Hand-over after visiting the prosthetic clinics that buy from our catalogue.

They need a left arm for adults who have lost the arm above the elbow: a myoelectric prosthesis with a multi-grip hand, commanded by two muscles. Their wearers want to pinch, hold a key, make a fist and carry shopping, and will not wear a heavy arm all day. The clinics expect to take 300 a year.

What it must do:
- carry 15 kg, lying on the palm or hanging in hooked fingers, also with the forearm level and when the battery is off
- pinch with at least 12 N between thumb and forefinger, and close the hand within 3 s
- bend at the elbow from 30 degrees or less to at least 120, and stay put under load, a right angle included
- let the wearer turn the hand without limit and take it off without tools, but never lose it by accident
- run 5 hours on a charge
- keep out dust and drips to IP52; nobody will wash it under a tap

Size: at most 105 mm across the knuckles, 470 mm from elbow axis to fingertip, and 1.7 kg complete.

It must fit what the clinics already use: 25 mm harness webbing; myoelectrodes of 27 x 18 x 9.5 mm; and a 12 V medical adapter with a 3.5 x 1.35 mm plug. Every limb is different. The reference cast is about 75 mm across at the socket's mouth, 120 mm long, and tapers to a rounded end.

Clinics repair by exchanging units, so a damaged finger must come off by itself. Works cost should stay below 5,000 euros.

We are a small medical device maker with an assembly bench, machine tools and printers. Job shops nearby cast, mould, laminate, forge, cut gears, bend sheet, harden, coat and populate circuit boards.

**Design reasoning**

**What 15 kg does on the way to the shoulder**

I start with the load, because it reaches every joint. 15 kg is 147 N. Shared by four hooked fingers it is 37 N each, about 25 mm from the knuckle, or 0.9 N m; at the middle joint, 46 mm out, it would be 1.7. Lying on the middle of the palm, 18 mm off the wrist's axis, it twists the hand with up to 2.7 N m. With the forearm level it hangs about 325 mm from the elbow: 48 N m, plus 2.3 for the arm's own weight. I size the elbow for 50 N m and the fingers for 1.7.

The length allows several layouts. Motors in the palm could pull cords, but the cords would need tensioning and a finger would not come off by itself. I put each drive inside its digit. The palm then keeps the main board, and the forearm the battery. All four fingers are one module, 16 mm wide, made of the same pieces; only their leads differ. The thumb uses the same drive.

**A drive that fits in a finger and holds when it is off**

The fingers must hold a bag without current. With free-running gears the motors would draw current for as long as the bag hangs, and the hand would drop it when switched off. I choose a worm. A 10 mm gearmotor of 112:1 turns a single-start worm, which walks round a fixed bronze sector of a 22-tooth wheel. The lead angle is 5.7 degrees and the drive's efficiency about 0.4, so the load can't turn it back.

At its current limit the gearhead gives 0.19 N m of its 0.2 peak. Times 22, 0.4 and 0.9 for the axle, that is 1.5 N m at the knuckle. Two crossed links bend the middle joint as the knuckle turns. With the knuckle at 52 degrees, where finger and thumb meet, 15 N at the extreme tip takes 15 x (52 + 1.1 x 42) mm = 1.5 N m. The thumb, 89 mm long, gives 17 N. At 36 degrees a second a finger folds through 90 in 2.5 s.

The worm pushes with 1.5 N m / 5.5 mm = 270 N. Bronze cups take this on its end faces, and the motor's flatted shaft only slides in it, so the gearhead sees no thrust.

A worm that can't be driven back breaks something when the wearer falls on the hand. I choose the piece. The sector is keyed to the knuckle base by a 2 mm bronze pin with two 1.4 mm necks: 2 x 1.54 mm2 x 297 MPa x 4.3 mm = 3.9 N m. In a finger it is driven out and renewed with the side cheeks off. The margin to the sector's teeth is narrow, so each lot of rod is sampled.

Cheeks, drive housings and tips are milled from 7075 for lightness. The base is stainless 303, which is strong round the pin and doesn't disturb the angle sensor in it. Worms and axles are hardened 420.

**Joints the other hand can set**

A sixth motor could swing the thumb, and a seventh bend the elbow. To raise only the forearm and 1 kg, the elbow would need about 5.5 N m, with a gearbox to match. The cost and mass limits decide against both: the sound hand sets these joints.

The thumb's carrier clicks into four places at 20, 50, 81 and 98 degrees. Disc springs press it on two phenolic linings with 540 N. With the ball detent that holds 1.4 N m, while 15 N across the pad at 80 mm gives 1.2.

The wrist must turn endlessly, so four slip rings carry supply and signals. Eight ball plungers in 24 dimples hold 3.3 N m and the O-ring adds about 0.5, against the 2.7 above. A sprung latch plate in a groove keeps the hand on. Its button lies flush in a dish, so a table edge or strap doesn't press it. Even when it is pressed, the balls hold against 230 N of pull, until the hand is turned half a click, 7.5 degrees, and pulled.

For the elbow, friction alone would need 50 / (2 x 0.4 x 0.00985) = 6,300 N of clamping on the cork washers. I use a toothed lock instead. A pawl drops into one of eight notches, 16.7 degrees apart, the fourth from full bend being the right angle. The tooth meets 50 N m at about 19 mm, so 2.6 kN. Its rounded tip leaves a flank 5 mm wide and 1.8 deep: 290 MPa. The land between two notches governs. It bends where it is 2.6 mm thick: 2.6 kN x 1.8 mm / 5.6 mm3 = about 830 MPa. Hardened 420 yields at about 1,300, so it bears both. The cork stays, with 380 N on it: 3 N m keep the unlocked forearm from falling. A cord lifts the pawl.

Above the elbow a turntable swings the forearm 45 degrees either way, once the elbow is out of its full bend. Three stacks of springs press its linings with 630 N: 630 x 2 x 0.0245 m x 0.23 = 7 N m. The screws are drawn tight on posts, so nobody sets this by feel.

**Shells for 300 arms and 300 different limbs**

The socket follows a cast, so it is different every time. Sintered PA12 suits it without a tool. At 300 a year I make the other shells the same way, because moulds for hollow pieces of this size would weigh on the cost. Walls are 1.6 mm in the palm and 2.4 in the arm, with a 4.6 mm saddle where the lock sector's tail is bonded in. The spacing of printed holes scatters by about 0.3 mm, so the M2.5 shell screws pass 2.9 mm holes.

In the hand, a load in the fingers bypasses the shells: it runs through a milled 7075 chassis from the knuckles to the wrist plug. A load on the palm presses on the printed palm cover first, which passes it to the chassis. Fingertips, thumb boot and knuckle seal are silicone, moulded in simple press tools.

**Wires, and the way back in**

Each digit has five fine wires. Only the two motor leads cross the knuckle, close under the axle; the three sensor leads stay in the base. The electrodes' leads lie coiled in the upper shell and pass the turntable and the forearm's bulkhead in grommets. Two 18650 cells, 7.4 V and 3500 mAh, sit behind the wrist. While the adapter is plugged in, the hand is cut off.

Each digit is built and tested aside, then held by two screws, a finger from behind the knuckle bar and the thumb on its carrier. Wrist plug, palm cover and thumb go onto the chassis first, then fingers, board, band and back shell. At the elbow, the axle screws in from the inner side and sets the brake. The wrist receiver, battery and power board slide into the forearm as one unit on four screws. For service, six screws open the palm.

**Against the brief**

- 15 kg: not met while turntable and wrist can turn under it; the rest is to be tested. Fingers, chassis, wrist and lock tooth bear it by calculation, the wrist only up to 3.8 N m / 147 N = 26 mm off its axis. A finger's pin takes 1.7 of its 3.9 N m; the chassis's root sees 12.3 N m / 127 mm3 = 97 MPa, where 7075 yields near 500, and the wrist plug's groove 14.7 N m / 670 mm3 = 22 MPa. The printed palm cover and arm shells, the bonded tail of the lock sector, and the inserts and pawl pin in the printed elbow need a proof load. The turntable's springs begin to give at about 15 N m of bending, so a full load at a level forearm tilts it by up to about 2 degrees. More than 7 N m of twist turns it. Under full load the upper arm need only lean 8 degrees sideways for that, 50 N m x sin 8° = 7 N m, and the load swings away: before release the turntable needs a toothed lock that stays in mesh as it tilts, to be worked out for 50 N m, which will add mass. Locked, it no longer slips at 7 N m but passes the twist on to the printed elbow, the forearm and the socket's screws, so the proof load must also pull the forearm sideways.
- Two muscles, several grips: one electrode closes the hand and one opens it, and the digits and the thumb's places allow pinch, key grip and fist. How two signals choose between them isn't in the model yet; that control program must be worked out before release.
- Pinch of 12 N: met by calculation, 15 N at the finger and 17 at the thumb.
- Closing within 3 s: met, 2.5 s.
- Elbow: met for travel, 20 to 140 degrees, with locked places from 23 to 140 and one at 90. Between them only the 3 N m of friction hold it. Staying put under the full load awaits the proof load above.
- Wrist: met for endless turning and removal without tools. To come off by accident, the hand would have to be turned half a click and pulled, or pulled straight with over 230 N, while the button is pressed; this is to be tested. It has no rotary lock, so a load far off the palm's middle, above 3.8 N m, turns the hand. As 15 kg could then fall, before release the wrist must get one that the sound hand opens, for at least 147 N x 45 mm = 6.6 N m at the palm's edge; it may cost some length. Like the turntable's, it must stay open by itself, as the same hand then has to turn the joint or take the hand off. The model doesn't have either of these two locks yet.
- 5 hours: to be tested. 3.5 Ah allow 0.7 A on average, and five running motors take 1.4 A, so they may run half the time.
- IP52: to be tested. The palm is closed on sealant and silicone, but the finger joints are open and rely on grease and potting.
- Width: met, about 94 mm of 105 across the knuckles. Length: met, 419 mm of 470.
- 1.7 kg: my budget is 1.35 kg, but a sum piece by piece comes nearer 1.5. Both are inside the limit, the heavier with about 0.2 kg left for the two locks; to be weighed.
- Webbing, electrodes, adapter and reference limb: met. The strap slots are 26 x 3.5 mm, the electrodes' seats 27.3 x 18.3, the charging socket 3.5 x 1.35, and the limb's hollow is 74.8 across at the mouth and 120 deep.
- Exchange of a single finger: met, with the back of the palm open.
- 5,000 euros: not costed, and the two locks come on top; job-shop quotes and assembly hours must be summed before release. Four equal fingers, the hand-set joints and shells without moulds serve it.

design.py (build123d, millimetres) builds the pieces and their assembly, and ends with product, the parts list, where each made piece names the folder of its shop programs. Its other words: bodies: what moves as one, the first standing still; joins: how the copies of a body hold; joints: a tree, each at 0 in the pose drawn; after: joints that move first; stops: copies that meet at the end of a range; loops: pins that close a linkage; couples: gears, screws, belts and cables; followers: pushed along until they touch; springs: their two ends; cables: drawn only; order: each copy with the way it comes from, and how far; show: about six seconds of the product at work; stands: false if it is held, hung or bolted down; mounted: what a wall, door or bench holds; along: threaded on before the wire is fixed; slings: cloth or cord fast to two bodies; bends: pressed aside as the other moves; carries: the load of its use; yearly: how many are made in a year; spec: the ratings, loads, sizes and flows of such a product; drives: what moves each axis; tools: tool points with their payload; harnesses: wires and cables with their ends, holds and runs, cut to length; tolerances: datums, sizes and fits that matter, by piece. Part 1 of 4:

FILE: design.py
"""Left myoelectric arm prosthesis: five worm-driven digits, quick-release wrist, locking elbow."""

import functools
import math
from bisect import bisect
from itertools import accumulate

from build123d import *


# Pose. The arm's frame has x toward the fingertips, y toward the little finger, z out of the back of the hand.
WRIST_HEIGHT, ARM_RISE = 169, 35
ELBOW_FLEX, THUMB_SWING = 140, 81
FLEX = {"index": 3, "middle": 87, "ring": 90, "little": 12, "thumb": 88}
KNUCKLE_RANGE, THUMB_RANGE, SWING_RANGE, ELBOW_RANGE, SWIVEL_RANGE = (0, 90), (26, 97), (20, 98), (20, 140), (-45, 45)
SEATS = {"index": (96.5, -38.2, 4.3, -6), "middle": (98.8, -12.8, 5.5, -2), "ring": (98.8, 12.8, 5.5, 2), "little": (96.5, 38.2, 4.3, 6)}  # knuckle x, y, z and fan
ARCH = 0.5  # degrees of roll for each degree of fan
FINGERS, DIGITS = list(SEATS), list(FLEX)

# Fits, on the diameter.
RUN, PRESS, LIGHT_PRESS, BOND = 0.04, 0.02, 0.01, 0.1
CLEAR = {2: 2.2, 2.2: 2.4, 2.5: 2.7, 3: 3.4, 4: 4.3}  # holes for screws
SHELL_CLEAR = {2: 2.4, 2.5: 2.9}  # ISO 273 medium, for the screws of the printed shells, whose hole spacing scatters by 0.3
SINK = {2: 4.5, 2.5: 5.6}  # countersinks for ISO 10642

# Finger, about its knuckle axle: x along it, z toward its back.
FINGER_W, CORE_W, SIDE_PLAY = 16, 10.5, 0.1
CHEEK_T, CHEEK_EDGE = (FINGER_W - CORE_W) / 2 - SIDE_PLAY, 1.5
BACK_Z = 13.9
PIP = (46, 8.1)  # middle joint
HEEL, HEEL_R, NOSE_R = (-1.6, 3.2), 10.7, 5.8  # the two rounds of a side cheek
HEEL_NOTCH_D = 2.6
SLOT_W = 2.8  # down the middle of hood and housing
HOOD_FRONT, HOOD_BACK, HOOD_NOTCH, HOOD_BLEND = 2.5, -8, 3.5, 14
TAIL_R, TAIL_Z = 12.7, 3.3
TAIL_STEP_W, TAIL_STEP_Z, THROAT_W, THROAT_Z = 5, 4.6, 3, -1.9  # clear the floor of the base's fork at either end of the travel
HOOD_R = TAIL_R + 0.2
STRIP_X, STRIP_LOW, STRIP_CORNER_R, STRIP_HORN = (2.8, 40.6), 11, 1.2, 0.6
BARREL_R, TIP_BEND = 5.3, 12
CAP_ROWS = [(4, -7.4, 7.4, -6.2, 6.2, 2.6), (9, -8.4, 8.4, -6.8, 6.8, 2.6), (16, -8.7, 8.7, -7, 7, 2.5), (27, -7.8, 7.8, -6.6, 6.6, 2.3), (42, -7.5, 7.5, -6.6, 6.6, 2.1)]
CAP_DOME, CAP_EDGE, CAP_BLEND = 7.5, 1.2, 4
CAP_ZONE = [(6.6, 12), (6.6, 2.6), (17.3, -12), (50, -12), (50, 12)]  # its root is bevelled on the palm side, to fold
BLADE_Z, BLADE_T, BLADE_END, BLADE_BARB = 0.4, 5.2, 34, 0.45  # core of the cap
CAP_STRETCH = 0.2  # a side: the caps are moulded so much smaller than their cores
BASE_BACK, BASE_TOP, BASE_SHOULDER, EAR_R, ARM_TOP = -17, 9.5, -12.8, 6.2, 3
FORK_W, FORK_X, FORK_BACK, WHEEL_SLOT_X = 7.2, -2.8, -7.2, -5.5  # the gap in the base, its floor, and that of the wheel's slot, which clears the shear pin
SHEAR_AT, SHEAR_L, SHEAR_LEAD_IN = (-4.3, 0), CORE_W - 2 * SIDE_PLAY, 0.3  # the pin that keys the wheel to the base
SHEAR_NECK_D, SHEAR_NECK_L, SHEAR_NECK_R = 1.4, 0.1, 0.5  # its two filleted necks bear every grip, and break before the wheel's teeth yield
CORNER_R = 2.1  # inside corners of the finger's pieces
BASE_SCREWS, BASE_TAP = [(-2.5, 5.3), (2.5, 5.3)], 8  # y and z
SENSOR_AT, SENSOR_D, SENSOR_L = (2.6, -0.6), 3, 11
LEAD_AT, LEAD_D, LEAD_MOUTH = (0, -4.2), 2.4, 3.2  # way of the motor leads, packed with silicone grease against drips
WINDOW_AT, WINDOW_D = (0.7, -2.2), 7.5  # passes a digit's plug
AXLE_D, AXLE_L, AXLE_TAP = 3, 12.5, 4
BUSH_D, BUSH_L = 4, 1.6
MAGNET_D, MAGNET_T, MAGNET_FLAT, MAGNET_CLOCK = 5, 0.8, 2.1, -40  # its poles stand square to the sensor at half travel
PIN_D, EYE_D, STUD_L, PIN_L = 2, 2.05, 2.5, 12.3
STUD_R, CRANK_R, CRANK_ANGLE = 4.4, 4, 45  # crossed four-bar
LINK_T, LINK_W, LINK_EYE, LINK_SET, LINK_BOW = 0.8, 2.3, 1.8, 0.6, 1.2
LINK_BLEND = 2.5  # from each eye into the bar's pulled edge
RELIEF = [((0, 0), 7), ((47, 2.5), 8.4)]  # rounds of the links' room in a cheek
LAND_Z = 1.1  # below the links a cheek is left full, to seat the dowel and key the magnet
HOUSING_TOP, HUB_R, KEEL_X, KEEL_TOP, KEEL_INSET = 12.4, 2.6, (7.4, 35), 2.8, 0.5
EAR_ROOM_R, KEEL_LEAN = EAR_R + 0.2, THUMB_RANGE[1] - 90  # the keel meets the base just past the thumb's travel
DOWEL_AT, DOWEL_L, DOWEL_SEAT, THUMB_DOWEL_L = (19, -0.9), 14, 7.2, 16
HOUSING_ROOMS = {"leads": ((0, 14), 3.6), "wheel": ((-5.6, 6.5), 6.1)}  # from, to and roof
CHANNEL_X, CHANNEL_W, CHANNEL_Z = 11, 3.2, 1.2
GROOVE_Z, GREASE_X, TAIL_SLOT_X = 11.2, (-3.4, 2.8), -6.8
PAD_X, PAD_W, PAD_T = (14, 36.5), 10.4, 1.5

# Drive: 10 mm gearmotor of 112:1, and a worm of 22:1 that walks round a fixed, throated bronze wheel
MODULE, TEETH, PRESSURE, BACKLASH = 0.5, 22, 20, 0.04
THREAD_T = 0.6  # the hard thread is thin at the pitch line, which leaves 0.93 for the bronze teeth
WHEEL_W, WHEEL_R, WHEEL_BACK_R, WHEEL_CUT, WHEEL_GAPS = 4, 6.2, 4.8, 2.7, range(-2, 8)
SHEAR_PLANE = (WHEEL_W + SIDE_PLAY) / 2  # in the gap between wheel and base, on either side
PITCH_R = MODULE * TEETH / 2
WORM_PITCH_D, WORM_L, JOURNAL_D, WORM_END = 5, 6, 3.6, 5.3
LEAD, LEAD_ANGLE = math.pi * MODULE, math.degrees(math.atan(MODULE / WORM_PITCH_D))
WORM_D, WORM_ROOT_D = WORM_PITCH_D + 2 * MODULE, WORM_PITCH_D - 2.5 * MODULE
WORM_Z, HOB_R = PITCH_R + WORM_PITCH_D / 2, WORM_PITCH_D / 2 + 1.25 * MODULE
CUP_D, CUP_X = 5, (-6, -3.4)  # bronze cups take the worm's thrust on its end faces, either way
GUIDE_X, GUIDE_BORE, GUIDE_SLOT, GUIDE_TAP, GUIDE_NOSE = (3.9, 6.5), 2.2, (1, 0.5), 5.4, 0.5
MOTOR_D, MOTOR_L, GEARHEAD_L, END_CAP_D, END_CAP_L = 10, 31.8, 15.9, 6.4, 1.8
MOTOR_NOSE_D, MOTOR_NOSE_PITCH, MOTOR_NOSE_L = 7, 0.5, 1.7
MOTOR_X, LEAD_Z = GUIDE_X[1] + 2 * SIDE_PLAY + MOTOR_NOSE_L, 1.55
SHAFT_D, SHAFT_FLAT, SHAFT_L, SHAFT_COLLAR_D, SHAFT_COLLAR_T, SHAFT_COLLAR_Z = 2, 0.8, 9, 6, 1, 4

# Thumb, in the frame of its knuckle.
SWING_AXIS, THUMB_X, THUMB_REACH = (-32, -14), 25, 24  # y and z of the swing axis; the knuckle along and out from it
THUMB_ROWS = [(-8, -8.6, 8.6, -9.6, 14.4, 6), (6, -8.8, 8.8, -9.6, 14.6, 5), (18, -9.3, 9.3, -6.6, 15.2, 3.2), (32, -9.5, 9.5, -3.4, 15.6, 2.4), (52, -8.8, 8.8, -0.8, 15.8, 2.2),
              (68, -8.2, 8.2, 0, 15.6, 2.1), (77, -8.2, 8.2, -1.4, 14.6, 2), (89, -8.2, 8.2, -1.8, 13.8, 2)]
THUMB_DOME = 8
THUMB_CAP_ZONE = [(40, -8), (42, 6), (72, 9), (83, 22), (96, 22), (96, -8)]
TONGUE_W, TONGUE_Z, TONGUE_T, TONGUE_X = 9, 6.6, 7, (38, 80)  # core of the thumb cap
RAIL_Z, RAIL_D, TONGUE_GROOVES, TONGUE_GROOVE_D = 4.3, 2, (48, 60, 72), 2.6  # the cap's open sides hook over a rail along each flank of the core, and its ribs lie in grooves
THUMB_EAR_R, PRINT_PLAY = 5.5, 0.15
COLLAR_SWING, COLLAR_TILT, COLLAR_AT = 52, 9, (34, 2.5, 3.2)  # along the swing axis, out from it, toward the palm
COLLAR_L, COLLAR_W, COLLAR_H, COLLAR_WALL, COLLAR_FULL = 52, 38.5, 4.5, 2.2, 2.5
MOUND_H, MOUND_FLARE = 20, 1.5  # the ball of the thumb
BOOT_WALL, BOOT_LIP, BOOT_STRETCH, BOOT_CUFF = 0.8, 1, 0.15, 2
BOOT_BEAD, BOOT_BEAD_AT, BOOT_BEAD_L = (0.85, -0.5), -0.6, 1.4  # outside and inside of the cuff's rim, from the thumb's skin: it is stretched by a twentieth
BOOT_FOLDS, BOOT_FOLD_H, BOOT_FOLD_FROM, BOOT_FOLD_TO = 4, (5.8, 3.2), (0.02, 0), (0.9, 0.68)  # height and span of the folds, inside and outside the bend
BOOT_MOUTH, BOOT_SWELL, BOOT_BULGE = THUMB_ROWS[3], (0.72, 0.5), 5  # where it hugs the thumb; how full its bend is at foot and mouth, and toward the hand's edge

# Thumb swing, along its axis
SWING_D, SWING_FLATS, SWING_BUSH_D, SWING_BUSH_L = 6, 4.8, 8, 3
SWING_LINING_D, KEYED_WASHER_D, KEYED_WASHER_T, SWING_NUT = 11.8, 13, 1.5, (10, 3)  # the nut is ISO 4035 M6
BRACKET_X, BRACKET_R = (36.5, 46), 6.5
CARRIER_X, CARRIER_HEAD_D, CARRIER_HEAD_T, CARRIER_PAD_W, CARRIER_PAD_T = 15, 20, 3, 11.2, 4
SWING_DETENT_R, SWING_DETENT_AT, SWING_DETENTS = 8, 120, (SWING_RANGE[0], 50, THUMB_SWING, SWING_RANGE[1])  # key grip, rest, pinch, three-finger pinch
SWING_STOP_R, SWING_STOP_AT, SWING_NOTCH_W, STOP_PIN_X, STOP_PIN_D, STOP_PIN_L = 9, 225, 4, 33, 3, 10
BRACKET_SCREWS, BRACKET_TAP = [(sum(BRACKET_X) / 2, y) for y in (-32, -19)], 6.5
PLUNGER_D, PLUNGER_L, PLUNGER_BALL, PLUNGER_STROKE, DETENT_D, DETENT_DEPTH = 4, 9, 2.5, 0.8, 2.1, 1
DETENT_PRELOAD = 0.15  # a seated ball is still pushed in so far
DETENT_SINK = PLUNGER_BALL / 2 - math.sqrt(PLUNGER_BALL**2 - DETENT_D**2) / 2

# Friction joints. Stacks of DIN 2093 disc springs follow the wear of their linings: outside, bore, thickness, pressed height, and count
SWING_DISCS = (12.5, 6.2, 0.7, 0.82, 3)  # series A, 1.0 free: 540 N over 0.54 of travel
ELBOW_DISCS = (16, 8.2, 0.6, 0.75, 3)  # series B, 1.05 free: 380 N over 0.9
SWIVEL_DISCS = (12.5, 6.2, 0.5, 0.68, 7)  # series B, 0.85 free: 210 N over 1.2
SWING_STACK, ELBOW_STACK, SWIVEL_STACK = (high * count for *_, high, count in (SWING_DISCS, ELBOW_DISCS, SWIVEL_DISCS))
LINING_T = 1  # phenolic cloth laminate

# Palm.
PALM_ROWS = [(1, -24.8, 24.8, -24.8, 24.8, 2, 0), (4, -27.6, 27.6, -25.6, 25.8, 2, 0), (10, -33, 33, -25.4, 26.4, 2.2, 0.5), (19, -37.8, 37.8, -24, 26, 2.6, 1.5), (31, -41.3, 41.3, -21.5, 24.8, (3.3, 3), 2.5),
             (47, -43.6, 43.6, -18.4, 23.4, (4.4, 3.6), 3), (63, -44.8, 44.8, -16.2, 22.2, (5.6, 4.2), 3), (78, -45, 45, -15.8, 21.2, (6.6, 4.6), 3), (90, -45, 45, -15, 20.6, (7, 4.6), 3)]
SEAM_X, SEAM_R, SEAM_GAP, FRONT_X, FRONT_R, FRONT_EDGE = 66.3, 330, 0.5, 86.2, 240, 1.2
SHELL_WALL, LAP, LAP_T, LAP_X = 1.6, 2.4, 1, (6, 77)  # the laps and the mouth at the wrist are closed on a bead of silicone sealant
LAP_GAP = (16, 22)  # on the thumb's side, for the screws of its base
KNUCKLE_WINDOW, KNUCKLE_SQUEEZE, SEAL_INSET = [(42.7, -3.7), (43.5, 14.9), (0, 16.9)], 0.3, 0.5  # y and z of the opening that the grey knuckle seal fills
WEB_Y, WEB_Z, WEB_W, WEB_R, WEB_H = (-24.6, 0, 24.6), 6, 7.2, 9, 2.6  # its round webs between the fingers
FLOOR_Z, WALL_X, WALL_HALF, BAR_T, BAR_TOP = (-5, -2), (3, 8), 13, 4, 13.6  # chassis
FLOOR_OUTLINE = [(70, -38), (36.5, -38), (36.5, -19), (12, -19), (8, -WALL_HALF), (3, -WALL_HALF), (3, WALL_HALF), (8, WALL_HALF), (12, 19), (42, 37), (70, 38)]
FLOOR_WINDOWS, FLOOR_WINDOW_D = [(35, 23), (64, 32), (64, -32)], (12, 7, 7)
RIB_Y, RIB_W, RIB_END, RIB_Z = 7, 4, 68, -11
SHELL_SCREWS, BAND_SCREWS = [(12, -13), (12, 13), (59, -13), (59, 13)], [(70.5, -24), (70.5, 24)]
BOSS_D, SCREW_SEAT_Z = 7, -8
PALM_PAD_AT, PALM_PAD, PALM_PAD_Z = (74.5, 0), (17, 38), -16.6
BOARD_T, MAIN_BOARD_Z, POST_D = 1.2, 2, 5
MAIN_BOARD = [(18, -17), (38, -17), (38, -36), (55, -36), (55, 36), (40, 36), (18, 23)]
DIGIT_SOCKETS, WRIST_SOCKET_X = {"index": (51, -30), "middle": (51, -5.5), "ring": (51, 5.5), "little": (51, 29), "thumb": (36, -10.5)}, 23.5
MAIN_BOARD_HOLES = [(21.5, -13.5), (21.5, 13.5), (51, -21), (51, 21)]

# Wrist, along the arm from the front of the gold ring.
RING_D, RING_L, RING_EDGE = 54, 8, 1.5
PLUG_D, PLUG_L, PLUG_BORE, PLUG_LEAD_IN = 30, 27, 23.5, (1.1, 3.7)  # it is guided for 10 before the contacts meet
PLUG_FLANGE_D, PLUG_LAND_D, PLUG_PILOT_D, PLUG_PILOT_L, PILOT_RUN_OUT, PLUG_SCREW_R = 46, 36, 11, 2, 0.3, 8.5
PLUG_RIM_D, PLUG_RIM_X, PLUG_RIM_ROOT = 50, (0.2, 0.9), 0.5  # the bright rim between palm and gold ring
TRACK_D, TRACK_STEP, TRACK_BORE = 28.6, (-18.7, -17.5), 28.8  # the plug's end, where the detents run behind the seal
WRIST_DETENT_X, WRIST_DETENTS, WRIST_PLUNGERS = -21.5, 24, 8
SEAL_X, SEAL_CORD, SEAL_ROOT_D, SEAL_GROOVE_W = -12, 1.5, 27.5, 2  # O-ring 27 x 1.5
LATCH_T, LATCH_R, LATCH_STROKE, LATCH_BUTTON_W, LATCH_BUTTON_R = 3, 18.2, 1.8, 10, 26.2
LATCH_BORE, DISH_R, DISH_FLOOR = 30.9, 14, LATCH_BUTTON_R - LATCH_STROKE  # the button lies flush in a dish for a fingertip, which an edge or a strap bridges
LATCH_SPRING_D, LATCH_SPRING_WIRE, LATCH_SPRING_SEAT, LATCH_PLAY = 3, 0.5, 25, 0.25
LATCH_POCKET = 3.35  # deep, for sheet as rolled
RING_SCREWS = [(x, y) for x in (-6.7, 6.7) for y in (-19.8, 19.8)]
RECEIVER_D, RECEIVER_L, RECEIVER_FLOOR, WAIST_D, WAIST_X = 47, 26, -28, 38, (-27, -17)
SKIRT_D, SKIRT_L = 49.4, 2  # the ring's skirt centres it on the receiver
RECEIVER_END = -RING_L - RECEIVER_L
RECEIVER_SCREWS, RECEIVER_SCREW_R = [(turn, x) for turn in (-50, 50) for x in (-14, -30.5)], 25.9  # on the palm side; with them out, wrist, battery and power board slide from the forearm
RECEIVER_TAP = 5.5
COAX_D, COAX_PITCH, COAX_PIN_D, COAX_TIP, COAX_MOUTH, COAX_FLOAT = 8, 0.75, 5, -7, -18, 0.25  # only the sprung wipers touch the pin

# Forearm.
ELBOW = (-233, 14)
FOREARM_ROWS = [(-246, -22, 38, -31, 31, 3), (-230, -23, 41.5, -32.3, 32.3, 3.1), (-210, -23, 42.8, -32.3, 32.3, 2.8), (-184, -22.5, 41, -31.5, 31.5, 2.4), (-140, -21.7, 40, -30, 30, 2.1),
                (-113, -22.3, 36.5, -28.5, 28.5, 2), (-86, -23.6, 31.8, -27.5, 27.5, 2), (-50, -24.8, 29.3, -27, 27, 2), (-RING_L, -26.7, 26.7, -26.7, 26.7, 2)]
FOREARM_TRIM = [(-170, -30), (-170, -17), (-200, -8), (-225, -8), (-245, 15), (-229.5, 38), (-229.5, 50), (-270, 50), (-270, -30)]  # the walls beside the scoop end on a rim 1 thick
FOREARM_TRIM_R, FOREARM_RIM_R, ARM_WALL = 10, 60, 2.4
SADDLE_X, SADDLE_Y, SADDLE_WALL = (-203, -160), 2, 4.6  # a thicker wall spreads the lock sector's pull and frames the service opening
BULKHEAD_X, BULKHEAD_HOLE, LINER_T, SCOOP_PLAY = (-200, -196), (26, -13), 1.6, 0.4  # bulkhead and liner shut the electronics in, and close the shell to a box
TROUGH_W, TROUGH_DEPTH, TROUGH_R, NECK_ROOM = 16, 4.6, 4, 6.5
PANEL_AT, PANEL_LEAN, PANEL_OUT, PANEL_D, PANEL_T = (-180, 10), 22, 34, 47, 3
PANEL_SKIRT, PANEL_DEPTH, PANEL_OPENING, PANEL_SCREW_R, BUTTON_X, JACK_X = 1.2, 16, 33, 19.3, 6, -10.5
BUTTON_D, BUTTON_L, JACK_D, JACK_FLANGE_D, JACK_FLANGE_T, TETHER_T = 16, 24, 8, 10.2, 1.5, 0.6
GASKET_D, GASKET_T, GASKET_SEAT = 42.4, 1.5, 1  # closed-cell foam in a recess, squeezed by a third
BATTERY, BATTERY_X, BATTERY_Y, FOAM_D, FOAM_T, FOAM_Y = (38, 19.4, 70), RECEIVER_END - 6, 1.5, 11, 8, 11.5  # two 18650 cells in a sleeve
CRADLE_WALL, CRADLE_FLANGE_D, CRADLE_FLANGE_T, CRADLE_SCREWS = 1.6, 45, 4, [(-10, -14.5), (10, 14.5)]
POWER_BOARD, POWER_BOARD_AT = [(-24, -15), (24, -15), (24, 15), (-4.5, 15), (-24, 1.5)], (-139, 5, 5)  # one corner clears the cord's trough
POWER_BOARD_HOLES = [(-20.5, -11.5), (-2.5, 11.5), (20.5, -11.5), (20.5, 11.5)]

# Elbow and upper arm. The upper arm's frame has x up the arm and y to its front.
ELBOW_R, ELBOW_W, ELBOW_EDGE, ELBOW_SET = 23.5, 44, 10, 8  # the hinge is set forward of the arm's middle
NECK_TOP, ELBOW_RING_D, ELBOW_RING_L = 23, 58, 7
NECK_ROWS = [(-13, -26, -4, -14, 14, 3), (-10, -32, 4, -19, 19, 3.4), (-3, -37, 12, -21.5, 21.5, 3.8), (8, -38, 19, -21.5, 21.5, 3.6), (NECK_TOP, -35.5, 19.5, -21.5, 21.5, 2.6)]
UPPER_ROWS = [(NECK_TOP + ELBOW_RING_L, ELBOW_RING_D / 2), (70, 34), (110, 39), (160, 42.8), (210, 44)]  # height above the elbow, radius
CORD_D, CORD_LEAN, CORD_GUIDE, CORD_CLAMP_AT, CORD_CLAMP = 3, 5, (200, 49), (92, 40.5), (6, 14)
ELBOW_SPIGOT_D, ELBOW_SPIGOT_TOP, ELBOW_CUP_D, ELBOW_CUP_TOP = 48, 40, 53, 44
SWIVEL_BORE, SWIVEL_FLANGE_T, SWIVEL_PLATE_D, SWIVEL_PLATE_T = 45, 5, 54, 3  # humeral turntable: a plate clamps the shell's lined flange on the ring
SWIVEL_LINING = (45.8, 52.4)  # bore and outside
SWIVEL_SCREW_R, SWIVEL_LUG_R, SWIVEL_LUG_ANGLE = 15, 18.5, 33  # the lug meets the heads of the elbow's screws
SWIVEL_POSTS, SWIVEL_POST_D, SWIVEL_COLLAR_D, SWIVEL_COLLAR_T = 3, 6, 9, 1.4  # the screws are drawn tight on posts, whose length sets the springs
SWIVEL_TIP_ROOM = (4.6, 1.5)  # across and deep, under each screw
ELBOW_SCREWS = [(y, z) for y in (-18, 18) for z in (-6.5, 6.5)]
ELBOW_AXLE_D, ELBOW_AXLE_Z, ELBOW_HEAD_D, ELBOW_HEAD_T, ELBOW_BOSS_D = 8, (-27, 23.25), 12, 2.5, 38
AXLE_WASHER, AXLE_CUP_D, AXLE_CUP_Z, AXLE_TAKE_UP = (8.4, 16, 1.6), 20, -32.5, 1.4  # the tip has this much room, so that the axle sets the brake's springs
AXLE_HEAD_Z = ELBOW_AXLE_Z[0] - AXLE_WASHER[2] - ELBOW_STACK
NUT_FLATS, NUT_T, NUT_Z, NUT_TURN, NUT_WAY = 13, 4, 25, 30, 21
FRICTION_D, FRICTION_BORE, FRICTION_T = 24, 15.4, 1.5  # 380 N squeeze both washers by a sixth: 3 N m hold the unlocked forearm, whose weight is 2.3
ELBOW_SLOT, ELBOW_PLAY = (1.5, 1.2), 0.25
ELBOW_BUSH_D, ELBOW_BUSH_L, ELBOW_FLANGE_D, ELBOW_FLANGE_T = 10, 10, 15, 1
CABLE_Z, CABLE_SLOT_W, CABLE_HUB_R, CABLE_HOLE_D = -11, 7, 9, 10
GROMMET_BORE, GROMMET_D, GROMMET_LIP_D, GROMMET_LIP = 2.7, 6, 9, 1.5
LOCK_T, SECTOR_R, NOTCH_W, NOTCH_DEPTH, NOTCH_R = 5, 20, 3, 3.3, 1.05
NOTCHES, NOTCH_STEP = 8, (ELBOW_RANGE[1] - 90) / 3  # the fourth from full bend is the right angle
TOOTH_H, TOOTH_WEDGE = 2.2, 8  # the square flank carries the load, the sloping one takes up the play
SECTOR_TAIL = [(16, 8.5), (27, 14.5), (86, 14.5), (86, 23.5), (8, 23.5), (0, 0)]
TAIL_WALL, TAIL_HOLE, TAIL_HOLE_D = 4, (78, 19), 4  # the glue keys in the hole
PAWL_PIVOT, PAWL_EYE, PAWL_X, PAWL_LIFT, PAWL_BOSS_R, PAWL_KNEE_R, PAWL_EYE_D = (19.5, -17), (15.5, 25.5), (21.4, 27), 12, 5.3, 2.2, 3.5
PAWL_PIN_SEAT, PAWL_PIN_D, PAWL_BORE, PAWL_PIN_L = 5.9, 6, 6 + RUN, 35
PAWL_NOTCH, PAWL_SPRING_Y, PAWL_SPRING_D, PAWL_SPRING_WIRE = 6.7, 1.5, 6.4, 0.9  # the cord lifts the pawl with 10 N and frees it at 16
CLEAT_L, CLEAT_R = 8, 3  # a wedge slot beside the cord's eye jams the cord, and keeps the lock open
SOCKET_ROWS, SOCKET_DOME, SOCKET_RIM, SOCKET_WALL = [(90, 20.5), (190, 41)], 23, 213, 3
SOCKET_SCREW_X, SOCKET_SCREWS, SOCKET_SPOT, RIM_WALL = 200, (30, 150, 270), 2, 3.6  # the screws end short of the skin
SOCKET_COLLAR_X, SOCKET_COLLAR_R, SOCKET_WINDOW_R, SOCKET_WINDOW_D = (103, 107), 34.5, 28, 7.5  # a second seat in the shell takes the arm's moment
STRAP_EARS, STRAP_EAR, STRAP_SLOT, STRAP_X = (0, 90, 180), (36, 17), (26, 3.5), 221  # for the 25 mm webbing of the wearer's harness
ELECTRODE, ELECTRODE_AT, ELECTRODE_LEAN, ELECTRODE_PLUG_Z = (27, 18, 9.5), (140, 26.6), 10, 7.8


def section(y0, y1, z0, z1, n, mid=None, x=0):
    """The outline across X: y0 to y1 wide at height mid, z0 to z1 high. n: 2 an ellipse, 6 nearly square; (above, below) if they differ."""
    y, half, edges = (y0 + y1) / 2, (y1 - y0) / 2, []
    mid = (z0 + z1) / 2 if mid is None else mid
    for high, power in zip((z1 - mid, z0 - mid), n if isinstance(n, tuple) else (n, n)):
        turns = [k * math.pi / 400 for k in range(401)]
        rise = [abs(math.sin(t)) ** (2 / power) if 0 < k < 400 else 0 for k, t in enumerate(turns)]
        fine = [Vector(x, y + half * math.copysign(abs(math.cos(t)) ** (2 / power), math.cos(t)), mid + high * r) for t, r in zip(turns, rise)]
        run = [0, *accumulate((b - a).length for a, b in zip(fine, fine[1:]))]
        spots = [(bisect(run, s := run[-1] * k / 12) - 1, s) for k in range(1, 12)]
        points = [fine[0], *(fine[i] + (fine[i + 1] - fine[i]) * ((s - run[i]) / (run[i + 1] - run[i])) for i, s in spots), fine[-1]]
        ways = [Vector(0, 0, way * high).normalized() * (run[-1] / 12) for way in (1, -1)]
        edges.append(Edge.make_spline(points, ways, parameters=list(range(13)), scale=False))
    return Wire(edges)


def even(rows, count):
    """Rows at even steps, on curves that pass through the given ones and never overshoot them."""
    flat = [(*r[:5], *(r[5] if isinstance(r[5], tuple) else (r[5], r[5])), r[6]) for r in rows]
    steps = [math.hypot(b[0] - a[0], max(abs(v - u) for u, v in zip(a[1:5], b[1:5]))) for a, b in zip(flat, flat[1:])]
    rates = [[(v - u) / h for u, v in zip(a, b)] for a, b, h in zip(flat, flat[1:], steps)]
    slopes = [rates[0], *([2 * p * q / (p + q) if p * q > 0 else 0 for p, q in zip(a, b)] for a, b in zip(rates, rates[1:])), rates[-1]]
    out = []
    for i in range(count):
        s, k = i * sum(steps) / (count - 1), 0
        while k < len(steps) - 1 and s > steps[k]:
            s, k = s - steps[k], k + 1
        t, h = s / steps[k], steps[k]
        r = [(1 + 2 * t) * (1 - t) ** 2 * a + t * (1 - t) ** 2 * h * p + t * t * (3 - 2 * t) * b + t * t * (t - 1) * h * q for a, b, p, q in zip(flat[k], flat[k + 1], slopes[k], slopes[k + 1])]
        out.append((*r[:5], (r[5], r[6]), r[7]))
    return out


def body(rows, wall=0.0, dome=0.0, count=20):
    """A smooth solid along X through rows (x, y0, y1, z0, z1, n, mid), its far end domed or square. With wall: the room inside, open at both ends."""
    rows = [(*r[:6], r[6] if len(r) > 6 else (r[3] + r[4]) / 2) for r in rows]
    if wall:
        near = [(rows[max(k - 1, 0)], rows[min(k + 1, len(rows) - 1)]) for k in range(len(rows))]
        rows = [(r[0], *(r[i] + wall * math.hypot(1, (b[i] - a[i]) / (b[0] - a[0])) * (1 if i % 2 else -1) for i in range(1, 5)), *r[5:]) for r, (a, b) in zip(rows, near)]
        rows = [(rows[0][0] - 0.3, *rows[0][1:]), *rows[1:-1], (rows[-1][0] + 0.3, *rows[-1][1:])]
    if dome:
        x, y0, y1, z0, z1, n, mid = rows.pop()
        rows += [(x - dome * (1 - math.sqrt(1 - f * f)), y0 * f, y1 * f, mid + (z0 - mid) * f, mid + (z1 - mid) * f, n, mid) for f in (1, 0.99, 0.97, 0.93, 0.87, 0.8, 0.7, 0.6, 0.5, 0.4, 0.3, 0.2, 0.12)]
    return Solid.make_loft([section(*r[1:], x=r[0]) for r in even(rows, count)])


def swung(angle):
    """The frame on the thumb's swing axis whose z points outward, so many degrees below the palm's plane, and whose y points away from the palm."""
    return Pos(0, *SWING_AXIS) * Rot(90 + angle, 0, 0)


ARM = Location(Plane((0, 0, WRIST_HEIGHT), x_dir=(-math.cos(math.radians(ARM_RISE)), 0, math.sin(math.radians(ARM_RISE))), z_dir=(0, -1, 0)))
COLLAR = swung(COLLAR_SWING) * Pos(COLLAR_AT[0], -COLLAR_AT[2], COLLAR_AT[1]) * Rot(0, -COLLAR_TILT, 0)
SEAT = {name: Pos(x, y, z) * Rot(0, 0, fan) * Rot(-ARCH * fan, 0, 0) for name, (x, y, z, fan) in SEATS.items()}
SEAT["thumb"] = swung(THUMB_SWING) * Pos(THUMB_X, 0, THUMB_REACH) * Rot(0, -90, 0)
BOOT_THUMB = COLLAR.inverse() * SEAT["thumb"] * Rot(0, FLEX["thumb"], 0)
NECK = Pos(*ELBOW) * Rot(0, 0, ELBOW_FLEX - 180)
UPPER = NECK * Pos(0, -ELBOW_SET)
CORD_WAY = UPPER * Location(Plane.YZ) * Pos(CORD_CLAMP_AT[1], 0, CORD_CLAMP_AT[0]) * Rot(0, CORD_LEAN, 0)
ALONG = Rot(0, 90, 0)  # lays a turned piece's axis along x
ACROSS = Location(Plane.XZ)  # lays a flat piece into a finger's plane
CARRIER = swung(THUMB_SWING) * Location(Plane((0, 0, 0), x_dir=(0, 0, 1), z_dir=(1, 0, 0)))
PANEL = Pos(*PANEL_AT) * Rot(180 + PANEL_LEAN, 0, 0) * Pos(0, 0, PANEL_OUT)
POWER = Pos(*POWER_BOARD_AT) * Rot(180, 0, 0)
ELECTRODES = [Rot(turn, 0, 0) * Pos(*ELECTRODE_AT) * Rot(0, 0, ELECTRODE_LEAN) * Rot(-90, 0, 0) for turn in (0, 180)]
SOCKET_SEATS = [Rot(turn, 0, 0) * Pos(SOCKET_SCREW_X, SOCKET_ROWS[-1][1]) * Rot(-90, 0, 0) for turn in SOCKET_SCREWS]
RECEIVER_SEATS = [Rot(0, 0, turn) * Pos(RECEIVER_SCREW_R, 0, x) * ALONG for turn, x in RECEIVER_SCREWS]
RECEIVER_MOUTHS = [seat * Pos(0, 0, RECEIVER_D / 2 - RECEIVER_SCREW_R) for seat in RECEIVER_SEATS]
UP, DOWN = (Align.CENTER, Align.CENTER, Align.MIN), (Align.CENTER, Align.CENTER, Align.MAX)


def polar(radius, angle, about=(0, 0)):
    return about[0] + radius * math.cos(math.radians(angle)), about[1] + radius * math.sin(math.radians(angle))


STUD = polar(STUD_R, CRANK_ANGLE)
CRANK = polar(CRANK_R, TIP_BEND - CRANK_ANGLE)
LINK_L = math.dist(STUD, polar(CRANK_R, -CRANK_ANGLE, PIP))


def four_bar(flex):
    """In the frame of a finger flexed so far: where the base's stud lies, the link's slope, and how far the tip is bent."""
    stud = polar(STUD_R, CRANK_ANGLE + flex)
    span = math.dist(stud, PIP)
    crank = math.degrees(math.atan2(stud[1] - PIP[1], stud[0] - PIP[0]) + math.acos((span**2 + CRANK_R**2 - LINK_L**2) / (2 * span * CRANK_R)))
    pin = polar(CRANK_R, crank, PIP)
    return stud, math.degrees(math.atan2(pin[1] - stud[1], pin[0] - stud[0])), TIP_BEND - CRANK_ANGLE - crank


def tangent_angles(a, ra, b, rb):
    """Directions from the centres of two rounds to their left and right common tangent."""
    way, spread = math.degrees(math.atan2(b[1] - a[1], b[0] - a[0])), math.degrees(math.acos((ra - rb) / math.dist(a, b)))
    return way + spread, way - spread


def belly(x):
    """Height of the side cheeks' lower edge."""
    down = tangent_angles(HEEL, HEEL_R, PIP, NOSE_R)[1]
    x0, z0 = polar(HEEL_R, down, HEEL)
    return z0 + (x - x0) * math.tan(math.radians(down + 90))


def lozenge(a, ra, b, rb):
    """Two rounds joined by their tangents."""
    left, right = tangent_angles(a, ra, b, rb)
    with BuildSketch(mode=Mode.PRIVATE) as outline:
        with BuildLine():
            ThreePointArc(polar(ra, left, a), polar(-ra, (left + right) / 2, a), polar(ra, right, a))
            Line(polar(ra, right, a), polar(rb, right, b))
            ThreePointArc(polar(rb, right, b), polar(rb, (left + right) / 2, b), polar(rb, left, b))
            Line(polar(rb, left, b), polar(ra, left, a))
        make_face()
    return outline.sketch


def outline(points, radius=0, corners=None):
    """A polygon, with all its corners or the listed ones rounded."""
    turn = sum(a[0] * b[1] - a[1] * b[0] for a, b in zip(points, [*points[1:], points[0]]))
    with BuildSketch(mode=Mode.PRIVATE) as shape:
        Polygon(*(points if turn > 0 else points[::-1]), align=None)
        if radius:
            fillet(nearest(shape, *(corners or points)), radius)
    return shape.sketch


def nearest(sketch, *points):
    return [sketch.vertices().sort_by_distance((*p, 0))[0] for p in points]


def rim(part, chosen):
    """The edges between the chosen faces of a part and the others."""
    others = [edge for face in part.faces() if not chosen(face) for edge in face.edges()]
    return [edge for face in part.faces() if chosen(face) for edge in face.edges() if edge in others]


def block(x, y, z):
    """A box between two values on each axis."""
    return Solid.make_box(*(abs(b - a) for a, b in (x, y, z)), Plane((min(x), min(y), min(z))))


def half_section(*points):
    """Radius and height of a turned piece."""
    return Plane.XZ * outline(list(points))


def oval(inset=0.0, z=0.0):
    """The outline of the thumb's collar."""
    return Pos(0, 0, z) * Rot(0, -90, 0) * section(inset - COLLAR_W / 2, COLLAR_W / 2 - inset, inset - COLLAR_L / 2, COLLAR_L / 2 - inset, COLLAR_FULL)


# ---- Digits ----


def base_outline():
    ear, root = (-math.sqrt(EAR_R**2 - ARM_TOP**2), ARM_TOP), (-math.sqrt(HOOD_R**2 - ARM_TOP**2), ARM_TOP)
    under, over = ((HOOD_FRONT, math.sqrt(r**2 - HOOD_FRONT**2)) for r in (HOOD_R, BACK_Z))
    with BuildSketch(mode=Mode.PRIVATE) as side:
        with BuildLine():
            Polyline((0, BACK_Z), (HOOD_BACK, BACK_Z), (BASE_SHOULDER, BASE_TOP), (BASE_BACK, BASE_TOP), (BASE_BACK, -EAR_R), (0, -EAR_R))
            ThreePointArc((0, -EAR_R), (EAR_R, 0), ear)
            Line(ear, root)
            ThreePointArc(root, (0, HOOD_R), under)
            Line(under, over)
            RadiusArc(over, (0, BACK_Z), -BACK_Z)
        make_face()
        fillet(nearest(side, ear, root, (BASE_SHOULDER, BASE_TOP)), CORNER_R)
        fillet(nearest(side, (HOOD_BACK, BACK_Z)), HOOD_BLEND)
    return side.sketch


def tail_room():
    """Between the ears, where the housing's tail comes down."""
    with BuildSketch(mode=Mode.PRIVATE) as room:
        with Locations((0, TAIL_STEP_Z + 0.3)):
            SlotOverall(FORK_W, 3.1)  # round corners below the tail's
            Rectangle(FORK_W, EAR_R - ARM_TOP, align=(Align.CENTER, Align.MIN))
    return room.sketch


def make_knuckle_base():
    with BuildPart() as base:
        extrude(Plane.XZ * base_outline(), CORE_W / 2, both=True)
        add(block((FORK_X, EAR_R + 1), (-FORK_W / 2, FORK_W / 2), (-EAR_R - 1, EAR_R + 1)), mode=Mode.SUBTRACT)
        add(block((WHEEL_SLOT_X, 0), (-WHEEL_W / 2 - SIDE_PLAY, WHEEL_W / 2 + SIDE_PLAY), (-EAR_R - 1, EAR_R)), mode=Mode.SUBTRACT)
        extrude(Plane.YZ * tail_room(), FORK_BACK, mode=Mode.SUBTRACT)
        add(block((HOOD_FRONT - HOOD_NOTCH, HOOD_FRONT), (-SLOT_W / 2, SLOT_W / 2), (BASE_TOP, BACK_Z + 1)), mode=Mode.SUBTRACT)
        with BuildSketch(Plane.XZ):
            Circle(BUSH_D / 2)
            with Locations(STUD, SHEAR_AT):
                Circle(PIN_D / 2)
        extrude(amount=CORE_W, both=True, mode=Mode.SUBTRACT)
        with Locations(Plane.YZ.offset(BASE_BACK)):
            with Locations(*BASE_SCREWS):
                Cylinder(2.5 / 2, BASE_TAP, align=UP, mode=Mode.SUBTRACT)  # M2.5
            with Locations(SENSOR_AT):
                Cylinder((SENSOR_D + BOND) / 2, SENSOR_L, align=UP, mode=Mode.SUBTRACT)
        with Locations(Pos(WHEEL_SLOT_X, *LEAD_AT) * ALONG, Pos(BASE_BACK, *LEAD_AT) * ALONG.inverse()):  # flared at both ends, as the leads slide in it
            Cylinder(LEAD_D / 2, WHEEL_SLOT_X - BASE_BACK, align=DOWN, mode=Mode.SUBTRACT)
            Cone(LEAD_D / 2, LEAD_MOUTH / 2, (LEAD_MOUTH - LEAD_D) / 2, align=DOWN, mode=Mode.SUBTRACT)
    return base.part


def housing_outline():
    corner, crest = (-math.sqrt(TAIL_R**2 - TAIL_Z**2), TAIL_Z), (math.sqrt(TAIL_R**2 - HOUSING_TOP**2), HOUSING_TOP)
    keel = [(x, belly(x) + KEEL_INSET) for x in KEEL_X]
    with BuildSketch(mode=Mode.PRIVATE) as side:
        with BuildLine():
            Polyline((0, -HUB_R), (KEEL_X[0] - THROAT_W, THROAT_Z), (KEEL_X[0], THROAT_Z), *keel, (KEEL_X[1], KEEL_TOP), (MOTOR_X, KEEL_TOP), (MOTOR_X, HOUSING_TOP), crest)
            ThreePointArc(crest, (0, TAIL_R), corner)
            Polyline(corner, (-HUB_R, TAIL_Z), (-HUB_R, 0))
            RadiusArc((-HUB_R, 0), (0, -HUB_R), -HUB_R)
        make_face()
        fillet(nearest(side, corner), CORNER_R)
    return side.sketch


def ear_recess():
    """Where the housing is thinned to pass between the ears of the base."""
    shoulder = polar(EAR_ROOM_R, KEEL_LEAN)
    with BuildSketch(mode=Mode.PRIVATE) as recess:
        Circle(EAR_ROOM_R)
        add(outline([(-TAIL_R, -TAIL_R), polar(TAIL_R, KEEL_LEAN - 90, shoulder), shoulder, (0, 0), polar(EAR_ROOM_R, 125), (FORK_BACK, TAIL_Z - 0.2), (-TAIL_R, TAIL_Z - 0.2)]))
    return recess.sketch


def housing_room(start, end):
    with BuildSketch(mode=Mode.PRIVATE) as room:
        with Locations(((start + end) / 2, 0)):
            RectangleRounded(end - start, WHEEL_W + 2 * SIDE_PLAY, 1.6)
    return room.sketch

def make_drive_housing():
    with BuildPart() as housing:
        extrude(Plane.XZ * housing_outline(), CORE_W / 2, both=True)
        for side in (1, -1):
            extrude(Plane.XZ.offset(side * (FORK_W - SIDE_PLAY) / 2) * ear_recess(), side * CORE_W, mode=Mode.SUBTRACT)
        for span, top in HOUSING_ROOMS.values():
            extrude(Plane.XY.offset(top) * housing_room(*span), -2 * TAIL_R, mode=Mode.SUBTRACT)
        add(block((CHANNEL_X, KEEL_X[1]), (-CHANNEL_W / 2, CHANNEL_W / 2), (CHANNEL_Z, KEEL_TOP)), mode=Mode.SUBTRACT)
        add(block((-HUB_R - TAIL_STEP_W, -HUB_R), (-CORE_W, CORE_W), (0, TAIL_STEP_Z)), mode=Mode.SUBTRACT)
        with Locations(Pos(MOTOR_X, 0, WORM_Z) * ALONG):  # M7 x 0.5 for guide and gearhead, the worm's room, the seat of the cup
            Cylinder(MOTOR_NOSE_D / 2, GUIDE_TAP, align=DOWN, mode=Mode.SUBTRACT)
            Cylinder((MOTOR_NOSE_D - MOTOR_NOSE_PITCH) / 2, MOTOR_X - CUP_X[1], align=DOWN, mode=Mode.SUBTRACT)
            Cylinder(CUP_D / 2, MOTOR_X - CUP_X[0], align=DOWN, mode=Mode.SUBTRACT)
        with BuildSketch(Plane.XY.offset(GROOVE_Z)):  # groove round the tail
            SlotCenterPoint((-TAIL_R / 2, 0), (GREASE_X[1] - SLOT_W / 2, 0), SLOT_W)
        extrude(amount=TAIL_R, mode=Mode.SUBTRACT)
        with BuildSketch(Plane.XY.offset(WORM_Z)):  # the worm is rinsed and greased through it
            SlotCenterPoint((sum(GREASE_X) / 2, 0), (GREASE_X[1] - SLOT_W / 2, 0), SLOT_W)
        extrude(amount=TAIL_R, mode=Mode.SUBTRACT)
        with BuildSketch():
            SlotCenterPoint((-TAIL_R, 0), (TAIL_SLOT_X - SLOT_W / 2, 0), SLOT_W)
        extrude(amount=TAIL_R, mode=Mode.SUBTRACT)
        with BuildSketch(Plane.XZ):
            Circle(AXLE_D / 2)
            with Locations(DOWEL_AT):
                Circle(PIN_D / 2)
        extrude(amount=CORE_W, both=True, mode=Mode.SUBTRACT)
    return housing.part


WORM_GAP = LEAD - THREAD_T - 2.5 * MODULE * math.tan(math.radians(PRESSURE))  # width of the groove at its root


def shaft_section(play=0.0):
    with BuildSketch(mode=Mode.PRIVATE) as flatted:
        Circle((SHAFT_D - play) / 2)
        with Locations((SHAFT_FLAT - play / 2, 0)):
            Rectangle(SHAFT_D, SHAFT_D, align=(Align.MIN, Align.CENTER), mode=Mode.SUBTRACT)
    return flatted.sketch


def worm_blank():
    """Radius and height round the worm."""
    journal = (JOURNAL_D - RUN) / 2
    half = [(WORM_D / 2, WORM_L / 2), (journal, WORM_L / 2), (journal, WORM_END), (0, WORM_END)]
    return half + [(r, -z) for r, z in half[::-1]]


def make_worm():
    root, over = WORM_ROOT_D / 2, WORM_D / 2 + 0.1
    flank = WORM_GAP / 2 + (over - root) * math.tan(math.radians(PRESSURE))
    with BuildPart() as groove:
        sweep(half_section((root, -WORM_GAP / 2), (over, -flank), (over, flank), (root, WORM_GAP / 2)), Edge.make_helix(LEAD, LEAD, root), is_frenet=True)
    with BuildPart() as worm:
        revolve(half_section(*worm_blank()).rotate(Axis.Z, 90), Axis.Z)
        for turn in range(-3, 3):
            add(Pos(0, 0, turn * LEAD) * groove.part, mode=Mode.SUBTRACT)
        extrude(shaft_section(), WORM_END, both=True, mode=Mode.SUBTRACT)
    return worm.part


def make_worm_cup():
    """Carries the worm's rear journal, and its thrust when the digit opens or is pushed shut."""
    with BuildPart() as cup:
        with Locations((0, 0, CUP_X[0])):
            Cylinder((CUP_D - RUN / 2) / 2, CUP_X[1] - CUP_X[0], align=UP)
        with Locations((0, 0, -WORM_END)):
            Cylinder(JOURNAL_D / 2, WORM_END, align=UP, mode=Mode.SUBTRACT)
    return cup.part


def make_worm_guide():
    """Carries the front journal and the thrust of a grip. It is screwed in, M7 x 0.5, until the worm has RUN of end play."""
    with BuildPart() as guide:
        with Locations((0, 0, GUIDE_X[1])):
            Cylinder(MOTOR_NOSE_D / 2, GUIDE_X[1] - GUIDE_X[0], align=DOWN)
            chamfer(guide.edges().sort_by(Axis.Z)[0], GUIDE_NOSE)  # clears the wheel
            Box(MOTOR_NOSE_D, *GUIDE_SLOT, align=DOWN, mode=Mode.SUBTRACT)
            Hole(GUIDE_BORE / 2)
        Cylinder(JOURNAL_D / 2, WORM_END + RUN, align=UP, mode=Mode.SUBTRACT)
    return guide.part


def wheel_blank():
    """Radius and height of the wheel before it is hobbed: its throat wraps the worm."""
    with BuildSketch(mode=Mode.PRIVATE) as half:
        with Locations((AXLE_D / 2, 0)):
            Rectangle(WHEEL_R - AXLE_D / 2, WHEEL_W, align=(Align.MIN, Align.CENTER))
        with Locations((PITCH_R + MODULE, 0)):
            Circle(WORM_D / 2, align=(Align.MIN, Align.CENTER), mode=Mode.SUBTRACT)
    return half.sketch


def wheel_flank(z, radius, side):
    """The point of a tooth's flank that a hob of the worm's form leaves as it rolls through the gap."""
    cuts = []
    for turn in (k / 200 for k in range(-140, 141)):
        height = WORM_Z - radius * math.cos(turn)
        if (r := math.hypot(z, height)) < HOB_R + 1e-6:
            half = (THREAD_T + BACKLASH) / 2 - (r - WORM_PITCH_D / 2) * math.tan(math.radians(PRESSURE))
            cuts.append(side * turn + (half + side * (MODULE / 2 * math.atan2(z, height) - radius * math.sin(turn))) / PITCH_R)
    return *polar(radius, math.degrees(side * max(cuts))), z


def wheel_gap(z):
    """The section of a gap between two teeth, so far from the wheel's middle."""
    root = WORM_Z - math.sqrt(HOB_R**2 - z**2)
    left, right = (Edge.make_spline([Vector(wheel_flank(z, root + (WHEEL_R + 0.1 - root) * (k / 6) ** 1.5, side)) for k in range(7)], parameters=list(range(7))) for side in (1, -1))
    return Face(Wire([left, Edge.make_line(left @ 1, right @ 1), right, Edge.make_line(right @ 0, left @ 0)]))


def wheel_outline():
    """Teeth are left where the worm walks; the back goes into the base's slot, and the leads pass under the flat."""
    first, last = 360 * (WHEEL_GAPS[0] + 0.65) / TEETH, 360 * (WHEEL_GAPS[-1] + 0.3) / TEETH
    feet = [polar(WHEEL_BACK_R, angle) for angle in (first, last)]
    with BuildSketch(mode=Mode.PRIVATE) as sector:
        Circle(WHEEL_BACK_R)
        add(outline([(0, 0), *(polar(2 * WORM_Z, angle) for angle in (first, (first + last) / 2, last))]))
        add(outline([(-WORM_Z, -WHEEL_CUT), (WHEEL_CUT, -WHEEL_CUT), feet[0], (feet[0][0], -WORM_Z), (-WORM_Z, -WORM_Z)]), mode=Mode.SUBTRACT)
        fillet(nearest(sector, *feet), CORNER_R / 2)
    return sector.sketch


def make_wheel_sector():
    with BuildPart() as gap:
        loft([wheel_gap((WHEEL_W / 2 + 0.1) * k / 4) for k in range(-4, 5)])
    with BuildPart() as wheel:
        revolve(Rot(0, 0, -90) * (Plane.XZ * wheel_blank()), Axis.Z)
        extrude(wheel_outline(), WHEEL_W, both=True, mode=Mode.INTERSECT)
        for k in WHEEL_GAPS:
            add(Rot(0, 0, 360 * (k + 0.5) / TEETH) * gap.part, mode=Mode.SUBTRACT)
        with Locations(SHEAR_AT):
            Hole(PIN_D / 2)
    return wheel.part


def cheek_land():
    """Its sloping edge lies against the magnet's flat."""
    flat, slope = polar(MAGNET_FLAT + RUN, MAGNET_CLOCK), MAGNET_CLOCK + 90
    low, high = (polar(run, slope, flat) for run in (-AXLE_D / 2, (LAND_Z - flat[1]) / math.sin(math.radians(slope))))
    return outline([low, high, (PIP[0], LAND_Z), (PIP[0], -TAIL_R), (low[0], -TAIL_R)])


def cheek_relief():
    """The room for link and magnet on the inside of a cheek."""
    (near, near_r), (far, far_r) = RELIEF
    with BuildSketch(mode=Mode.PRIVATE) as relief:
        add(lozenge(near, near_r, far, far_r))
        add(outline([(-near_r, -TAIL_R), (near_r, -TAIL_R), near, (-near_r, 0)]))
        add(cheek_land(), mode=Mode.SUBTRACT)
    return relief.sketch


def side_cheek(side):
    face = Plane.XZ.offset(-side * FINGER_W / 2)
    with BuildPart() as cheek:
        extrude(face * lozenge(HEEL, HEEL_R, PIP, NOSE_R), CHEEK_T, dir=(0, -side, 0))
        fillet(cheek.edges().group_by(Axis.Y)[-1 if side > 0 else 0], CHEEK_EDGE)
        extrude(Plane.XZ * cheek_relief(), AXLE_L / 2, both=True, mode=Mode.SUBTRACT)
        with BuildSketch(Plane.XZ):
            with Locations((HEEL[0] - HEEL_R, HEEL[1])):
                Circle(HEEL_NOTCH_D / 2)
        extrude(amount=FINGER_W, both=True, mode=Mode.SUBTRACT)
        with BuildSketch(Plane.XZ):
            with Locations(DOWEL_AT):
                Circle(EYE_D / 2)
        extrude(amount=DOWEL_SEAT, both=True, mode=Mode.SUBTRACT)
        with Locations(*(Pos(x, side * FINGER_W / 2, z) * Rot(-90 * side, 0, 0) for x, z in ((0, 0), PIP))):
            CounterSinkHole(CLEAR[2] / 2, SINK[2] / 2, CHEEK_T, 90)
    return cheek.part


def make_left_cheek():
    return side_cheek(1)


def make_right_cheek():
    return side_cheek(-1)


def blade_outline(stretch=0.0):
    with BuildSketch(mode=Mode.PRIVATE) as blade:
        with Locations((BLADE_END / 2, BLADE_Z)):
            Rectangle(BLADE_END, BLADE_T - 2 * stretch)
        with Locations((BLADE_END, BLADE_Z)):
            Circle(BLADE_T / 2 + BLADE_BARB - stretch)
        fillet(nearest(blade, (BLADE_END - 2, BLADE_T), (BLADE_END - 2, -BLADE_T)), CORNER_R)
    return blade.sketch


def tip_outline():
    with BuildSketch(mode=Mode.PRIVATE) as side:
        add(lozenge((0, 0), BARREL_R, CRANK, LINK_EYE))
        add(blade_outline())
        offset(amount=CORNER_R - 0.05)  # out and back: rounds the inside corners
        offset(amount=0.05 - CORNER_R)
    return side.sketch


def make_tip_segment():
    with BuildPart() as tip:
        extrude(Plane.XZ * tip_outline(), CORE_W / 2, both=True)
        with BuildSketch(Plane.XZ):
            Circle(BUSH_D / 2)
            with Locations(CRANK):
                Circle(PIN_D / 2)
        extrude(amount=CORE_W, both=True, mode=Mode.SUBTRACT)
    return tip.part


def across(sketch, width):
    """A side outline, drawn out evenly to both sides of a digit."""
    return Solid.extrude((Plane.XZ.offset(width / 2) * sketch).face(), (0, width, 0))


@functools.cache
def cap_form():
    with BuildPart(mode=Mode.PRIVATE) as form:
        add(body(CAP_ROWS, dome=CAP_DOME, count=26))
        add(across(outline(CAP_ZONE, CAP_BLEND, CAP_ZONE[1:2]), 2 * FINGER_W), mode=Mode.INTERSECT)
        fillet(rim(form, lambda face: face.geom_type != GeomType.BSPLINE), CAP_EDGE)
    return form.part


def tip_cap_room():
    return across(blade_outline(CAP_STRETCH), CORE_W - 2 * CAP_STRETCH)


def make_tip_cap():
    with BuildPart() as cap:
        add(cap_form())
        add(tip_cap_room(), mode=Mode.SUBTRACT)
    return cap.part


def link_outline():
    with BuildSketch(mode=Mode.PRIVATE) as link:
        SlotArc(Edge.make_three_point_arc((0, LINK_SET), (LINK_L / 2, LINK_BOW), (LINK_L, -LINK_SET)), LINK_W)
        with Locations((0, 0), (LINK_L, 0)):
            Circle(LINK_EYE)
        fillet(nearest(link, (LINK_EYE, -LINK_SET), (LINK_L - LINK_EYE, LINK_SET)), LINK_BLEND)
    return link.sketch


def make_link():
    with BuildPart() as link:
        extrude(link_outline(), LINK_T, dir=(0, 0, 1))
        with Locations((0, 0), (LINK_L, 0)):
            Hole(EYE_D / 2)
    return link.part


def make_back_strip():
    with BuildPart() as strip:
        add(block((STRIP_X[0], STRIP_X[1] + STRIP_CORNER_R), (-CORE_W / 2, CORE_W / 2), (STRIP_LOW, BACK_Z)))
        with BuildSketch():  # its front end wraps the barrel with round corners
            with Locations((STRIP_X[1], 0)):
                RectangleRounded(CORE_W, CORE_W - 2 * STRIP_HORN, STRIP_CORNER_R, align=(Align.MIN, Align.CENTER))
        extrude(amount=BACK_Z, mode=Mode.SUBTRACT)
        with BuildSketch(Plane.XZ):
            with Locations(PIP):
                Circle(BARREL_R + 2 * PRINT_PLAY)
        extrude(amount=CORE_W, both=True, mode=Mode.SUBTRACT)
        add(block((0, MOTOR_X + SIDE_PLAY), (-CORE_W, CORE_W), (0, HOUSING_TOP)), mode=Mode.SUBTRACT)
        with Locations(Pos(MOTOR_X, 0, WORM_Z) * ALONG):
            Cylinder((MOTOR_D + BOND) / 2, PIP[0], align=UP, mode=Mode.SUBTRACT)
    return strip.part


def make_finger_pad():
    with BuildPart() as pad:
        with BuildSketch():
            RectangleRounded(PAD_X[1] - PAD_X[0], PAD_W, 2)
        extrude(amount=PAD_T)
    return pad.part


def pressed_pin(length):
    with BuildPart() as rod:
        Cylinder((PIN_D + PRESS) / 2, length)
        chamfer(rod.edges().filter_by(GeomType.CIRCLE), 0.1)
    return rod.part


def make_finger_axle():
    with BuildPart() as axle:
        Cylinder((AXLE_D - RUN) / 2, AXLE_L)
        chamfer(axle.edges().filter_by(GeomType.CIRCLE), 0.1)
        with Locations(Pos(0, 0, AXLE_L / 2), Rot(180, 0, 0) * Pos(0, 0, AXLE_L / 2)):
            Cylinder(2 / 2, AXLE_TAP, align=DOWN, mode=Mode.SUBTRACT)  # M2
            Cylinder(1.6 / 2, AXLE_TAP + 0.8, align=DOWN, mode=Mode.SUBTRACT)
    return axle.part


def make_link_pin():
    return pressed_pin(PIN_L)


def make_link_stud():
    return pressed_pin(STUD_L)


def make_shear_pin():
    """Greased and pressed through base and wheel, tapered end first. Only its last land has the full press, so the necks aren't upset. With the cheeks off it is driven back out and renewed."""
    light, full, end = (PIN_D + LIGHT_PRESS) / 2, (PIN_D + PRESS) / 2, SHEAR_L / 2
    with BuildPart() as pin:
        revolve(half_section((0, -end), (full, -end), (full, -SHEAR_PLANE), (light, -SHEAR_PLANE), (light, end - SHEAR_LEAD_IN), (light - SHEAR_LEAD_IN / 2, end), (0, end)), Axis.Z)
        chamfer(pin.edges().filter_by(GeomType.CIRCLE).sort_by(Axis.Z)[0], 0.1)
        with BuildSketch(Plane.XZ), Locations(*((SHEAR_NECK_D / 2 + SHEAR_NECK_R, side * SHEAR_PLANE) for side in (1, -1))):
            SlotCenterToCenter(SHEAR_NECK_L, 2 * SHEAR_NECK_R, rotation=90)
        revolve(axis=Axis.Z, mode=Mode.SUBTRACT)
    return pin.part


def make_finger_bush():
    with BuildPart() as bush:
        Cylinder((BUSH_D + PRESS) / 2, BUSH_L)
        chamfer(bush.edges().filter_by(GeomType.CIRCLE), 0.1)
        Hole(AXLE_D / 2)
    return bush.part


# ---- Thumb ----


@functools.cache
def thumb_form():
    return body(THUMB_ROWS, dome=THUMB_DOME, count=36)


def thumb_cap_zone():
    return outline(THUMB_CAP_ZONE, 7, THUMB_CAP_ZONE[1:3])


def tongue(stretch=0.0, root=TONGUE_X[0]):
    """With stretch: the room for it in the cap."""
    with BuildPart(mode=Mode.PRIVATE) as core:
        with BuildSketch(Plane.XZ), Locations((TONGUE_X[1], TONGUE_Z)):
            Rectangle(TONGUE_X[1] - root, TONGUE_T - 2 * stretch, align=(Align.MAX, Align.CENTER))
            Circle(TONGUE_T / 2 + BLADE_BARB - stretch)
        extrude(amount=TONGUE_W / 2 - stretch, both=True)
        with BuildSketch(Plane.YZ.offset(root)), Locations((0, RAIL_Z)):
            SlotCenterToCenter(TONGUE_W + 2 * (CAP_STRETCH - stretch), RAIL_D - 2 * stretch)
        extrude(amount=TONGUE_X[1] - TONGUE_T / 2 - root)
        with BuildSketch(Plane.XZ), Locations(*((x, TONGUE_Z - TONGUE_T / 2) for x in TONGUE_GROOVES)):
            Circle(TONGUE_GROOVE_D / 2)
        extrude(amount=TONGUE_W, both=True, mode=Mode.SUBTRACT)
    return core.part
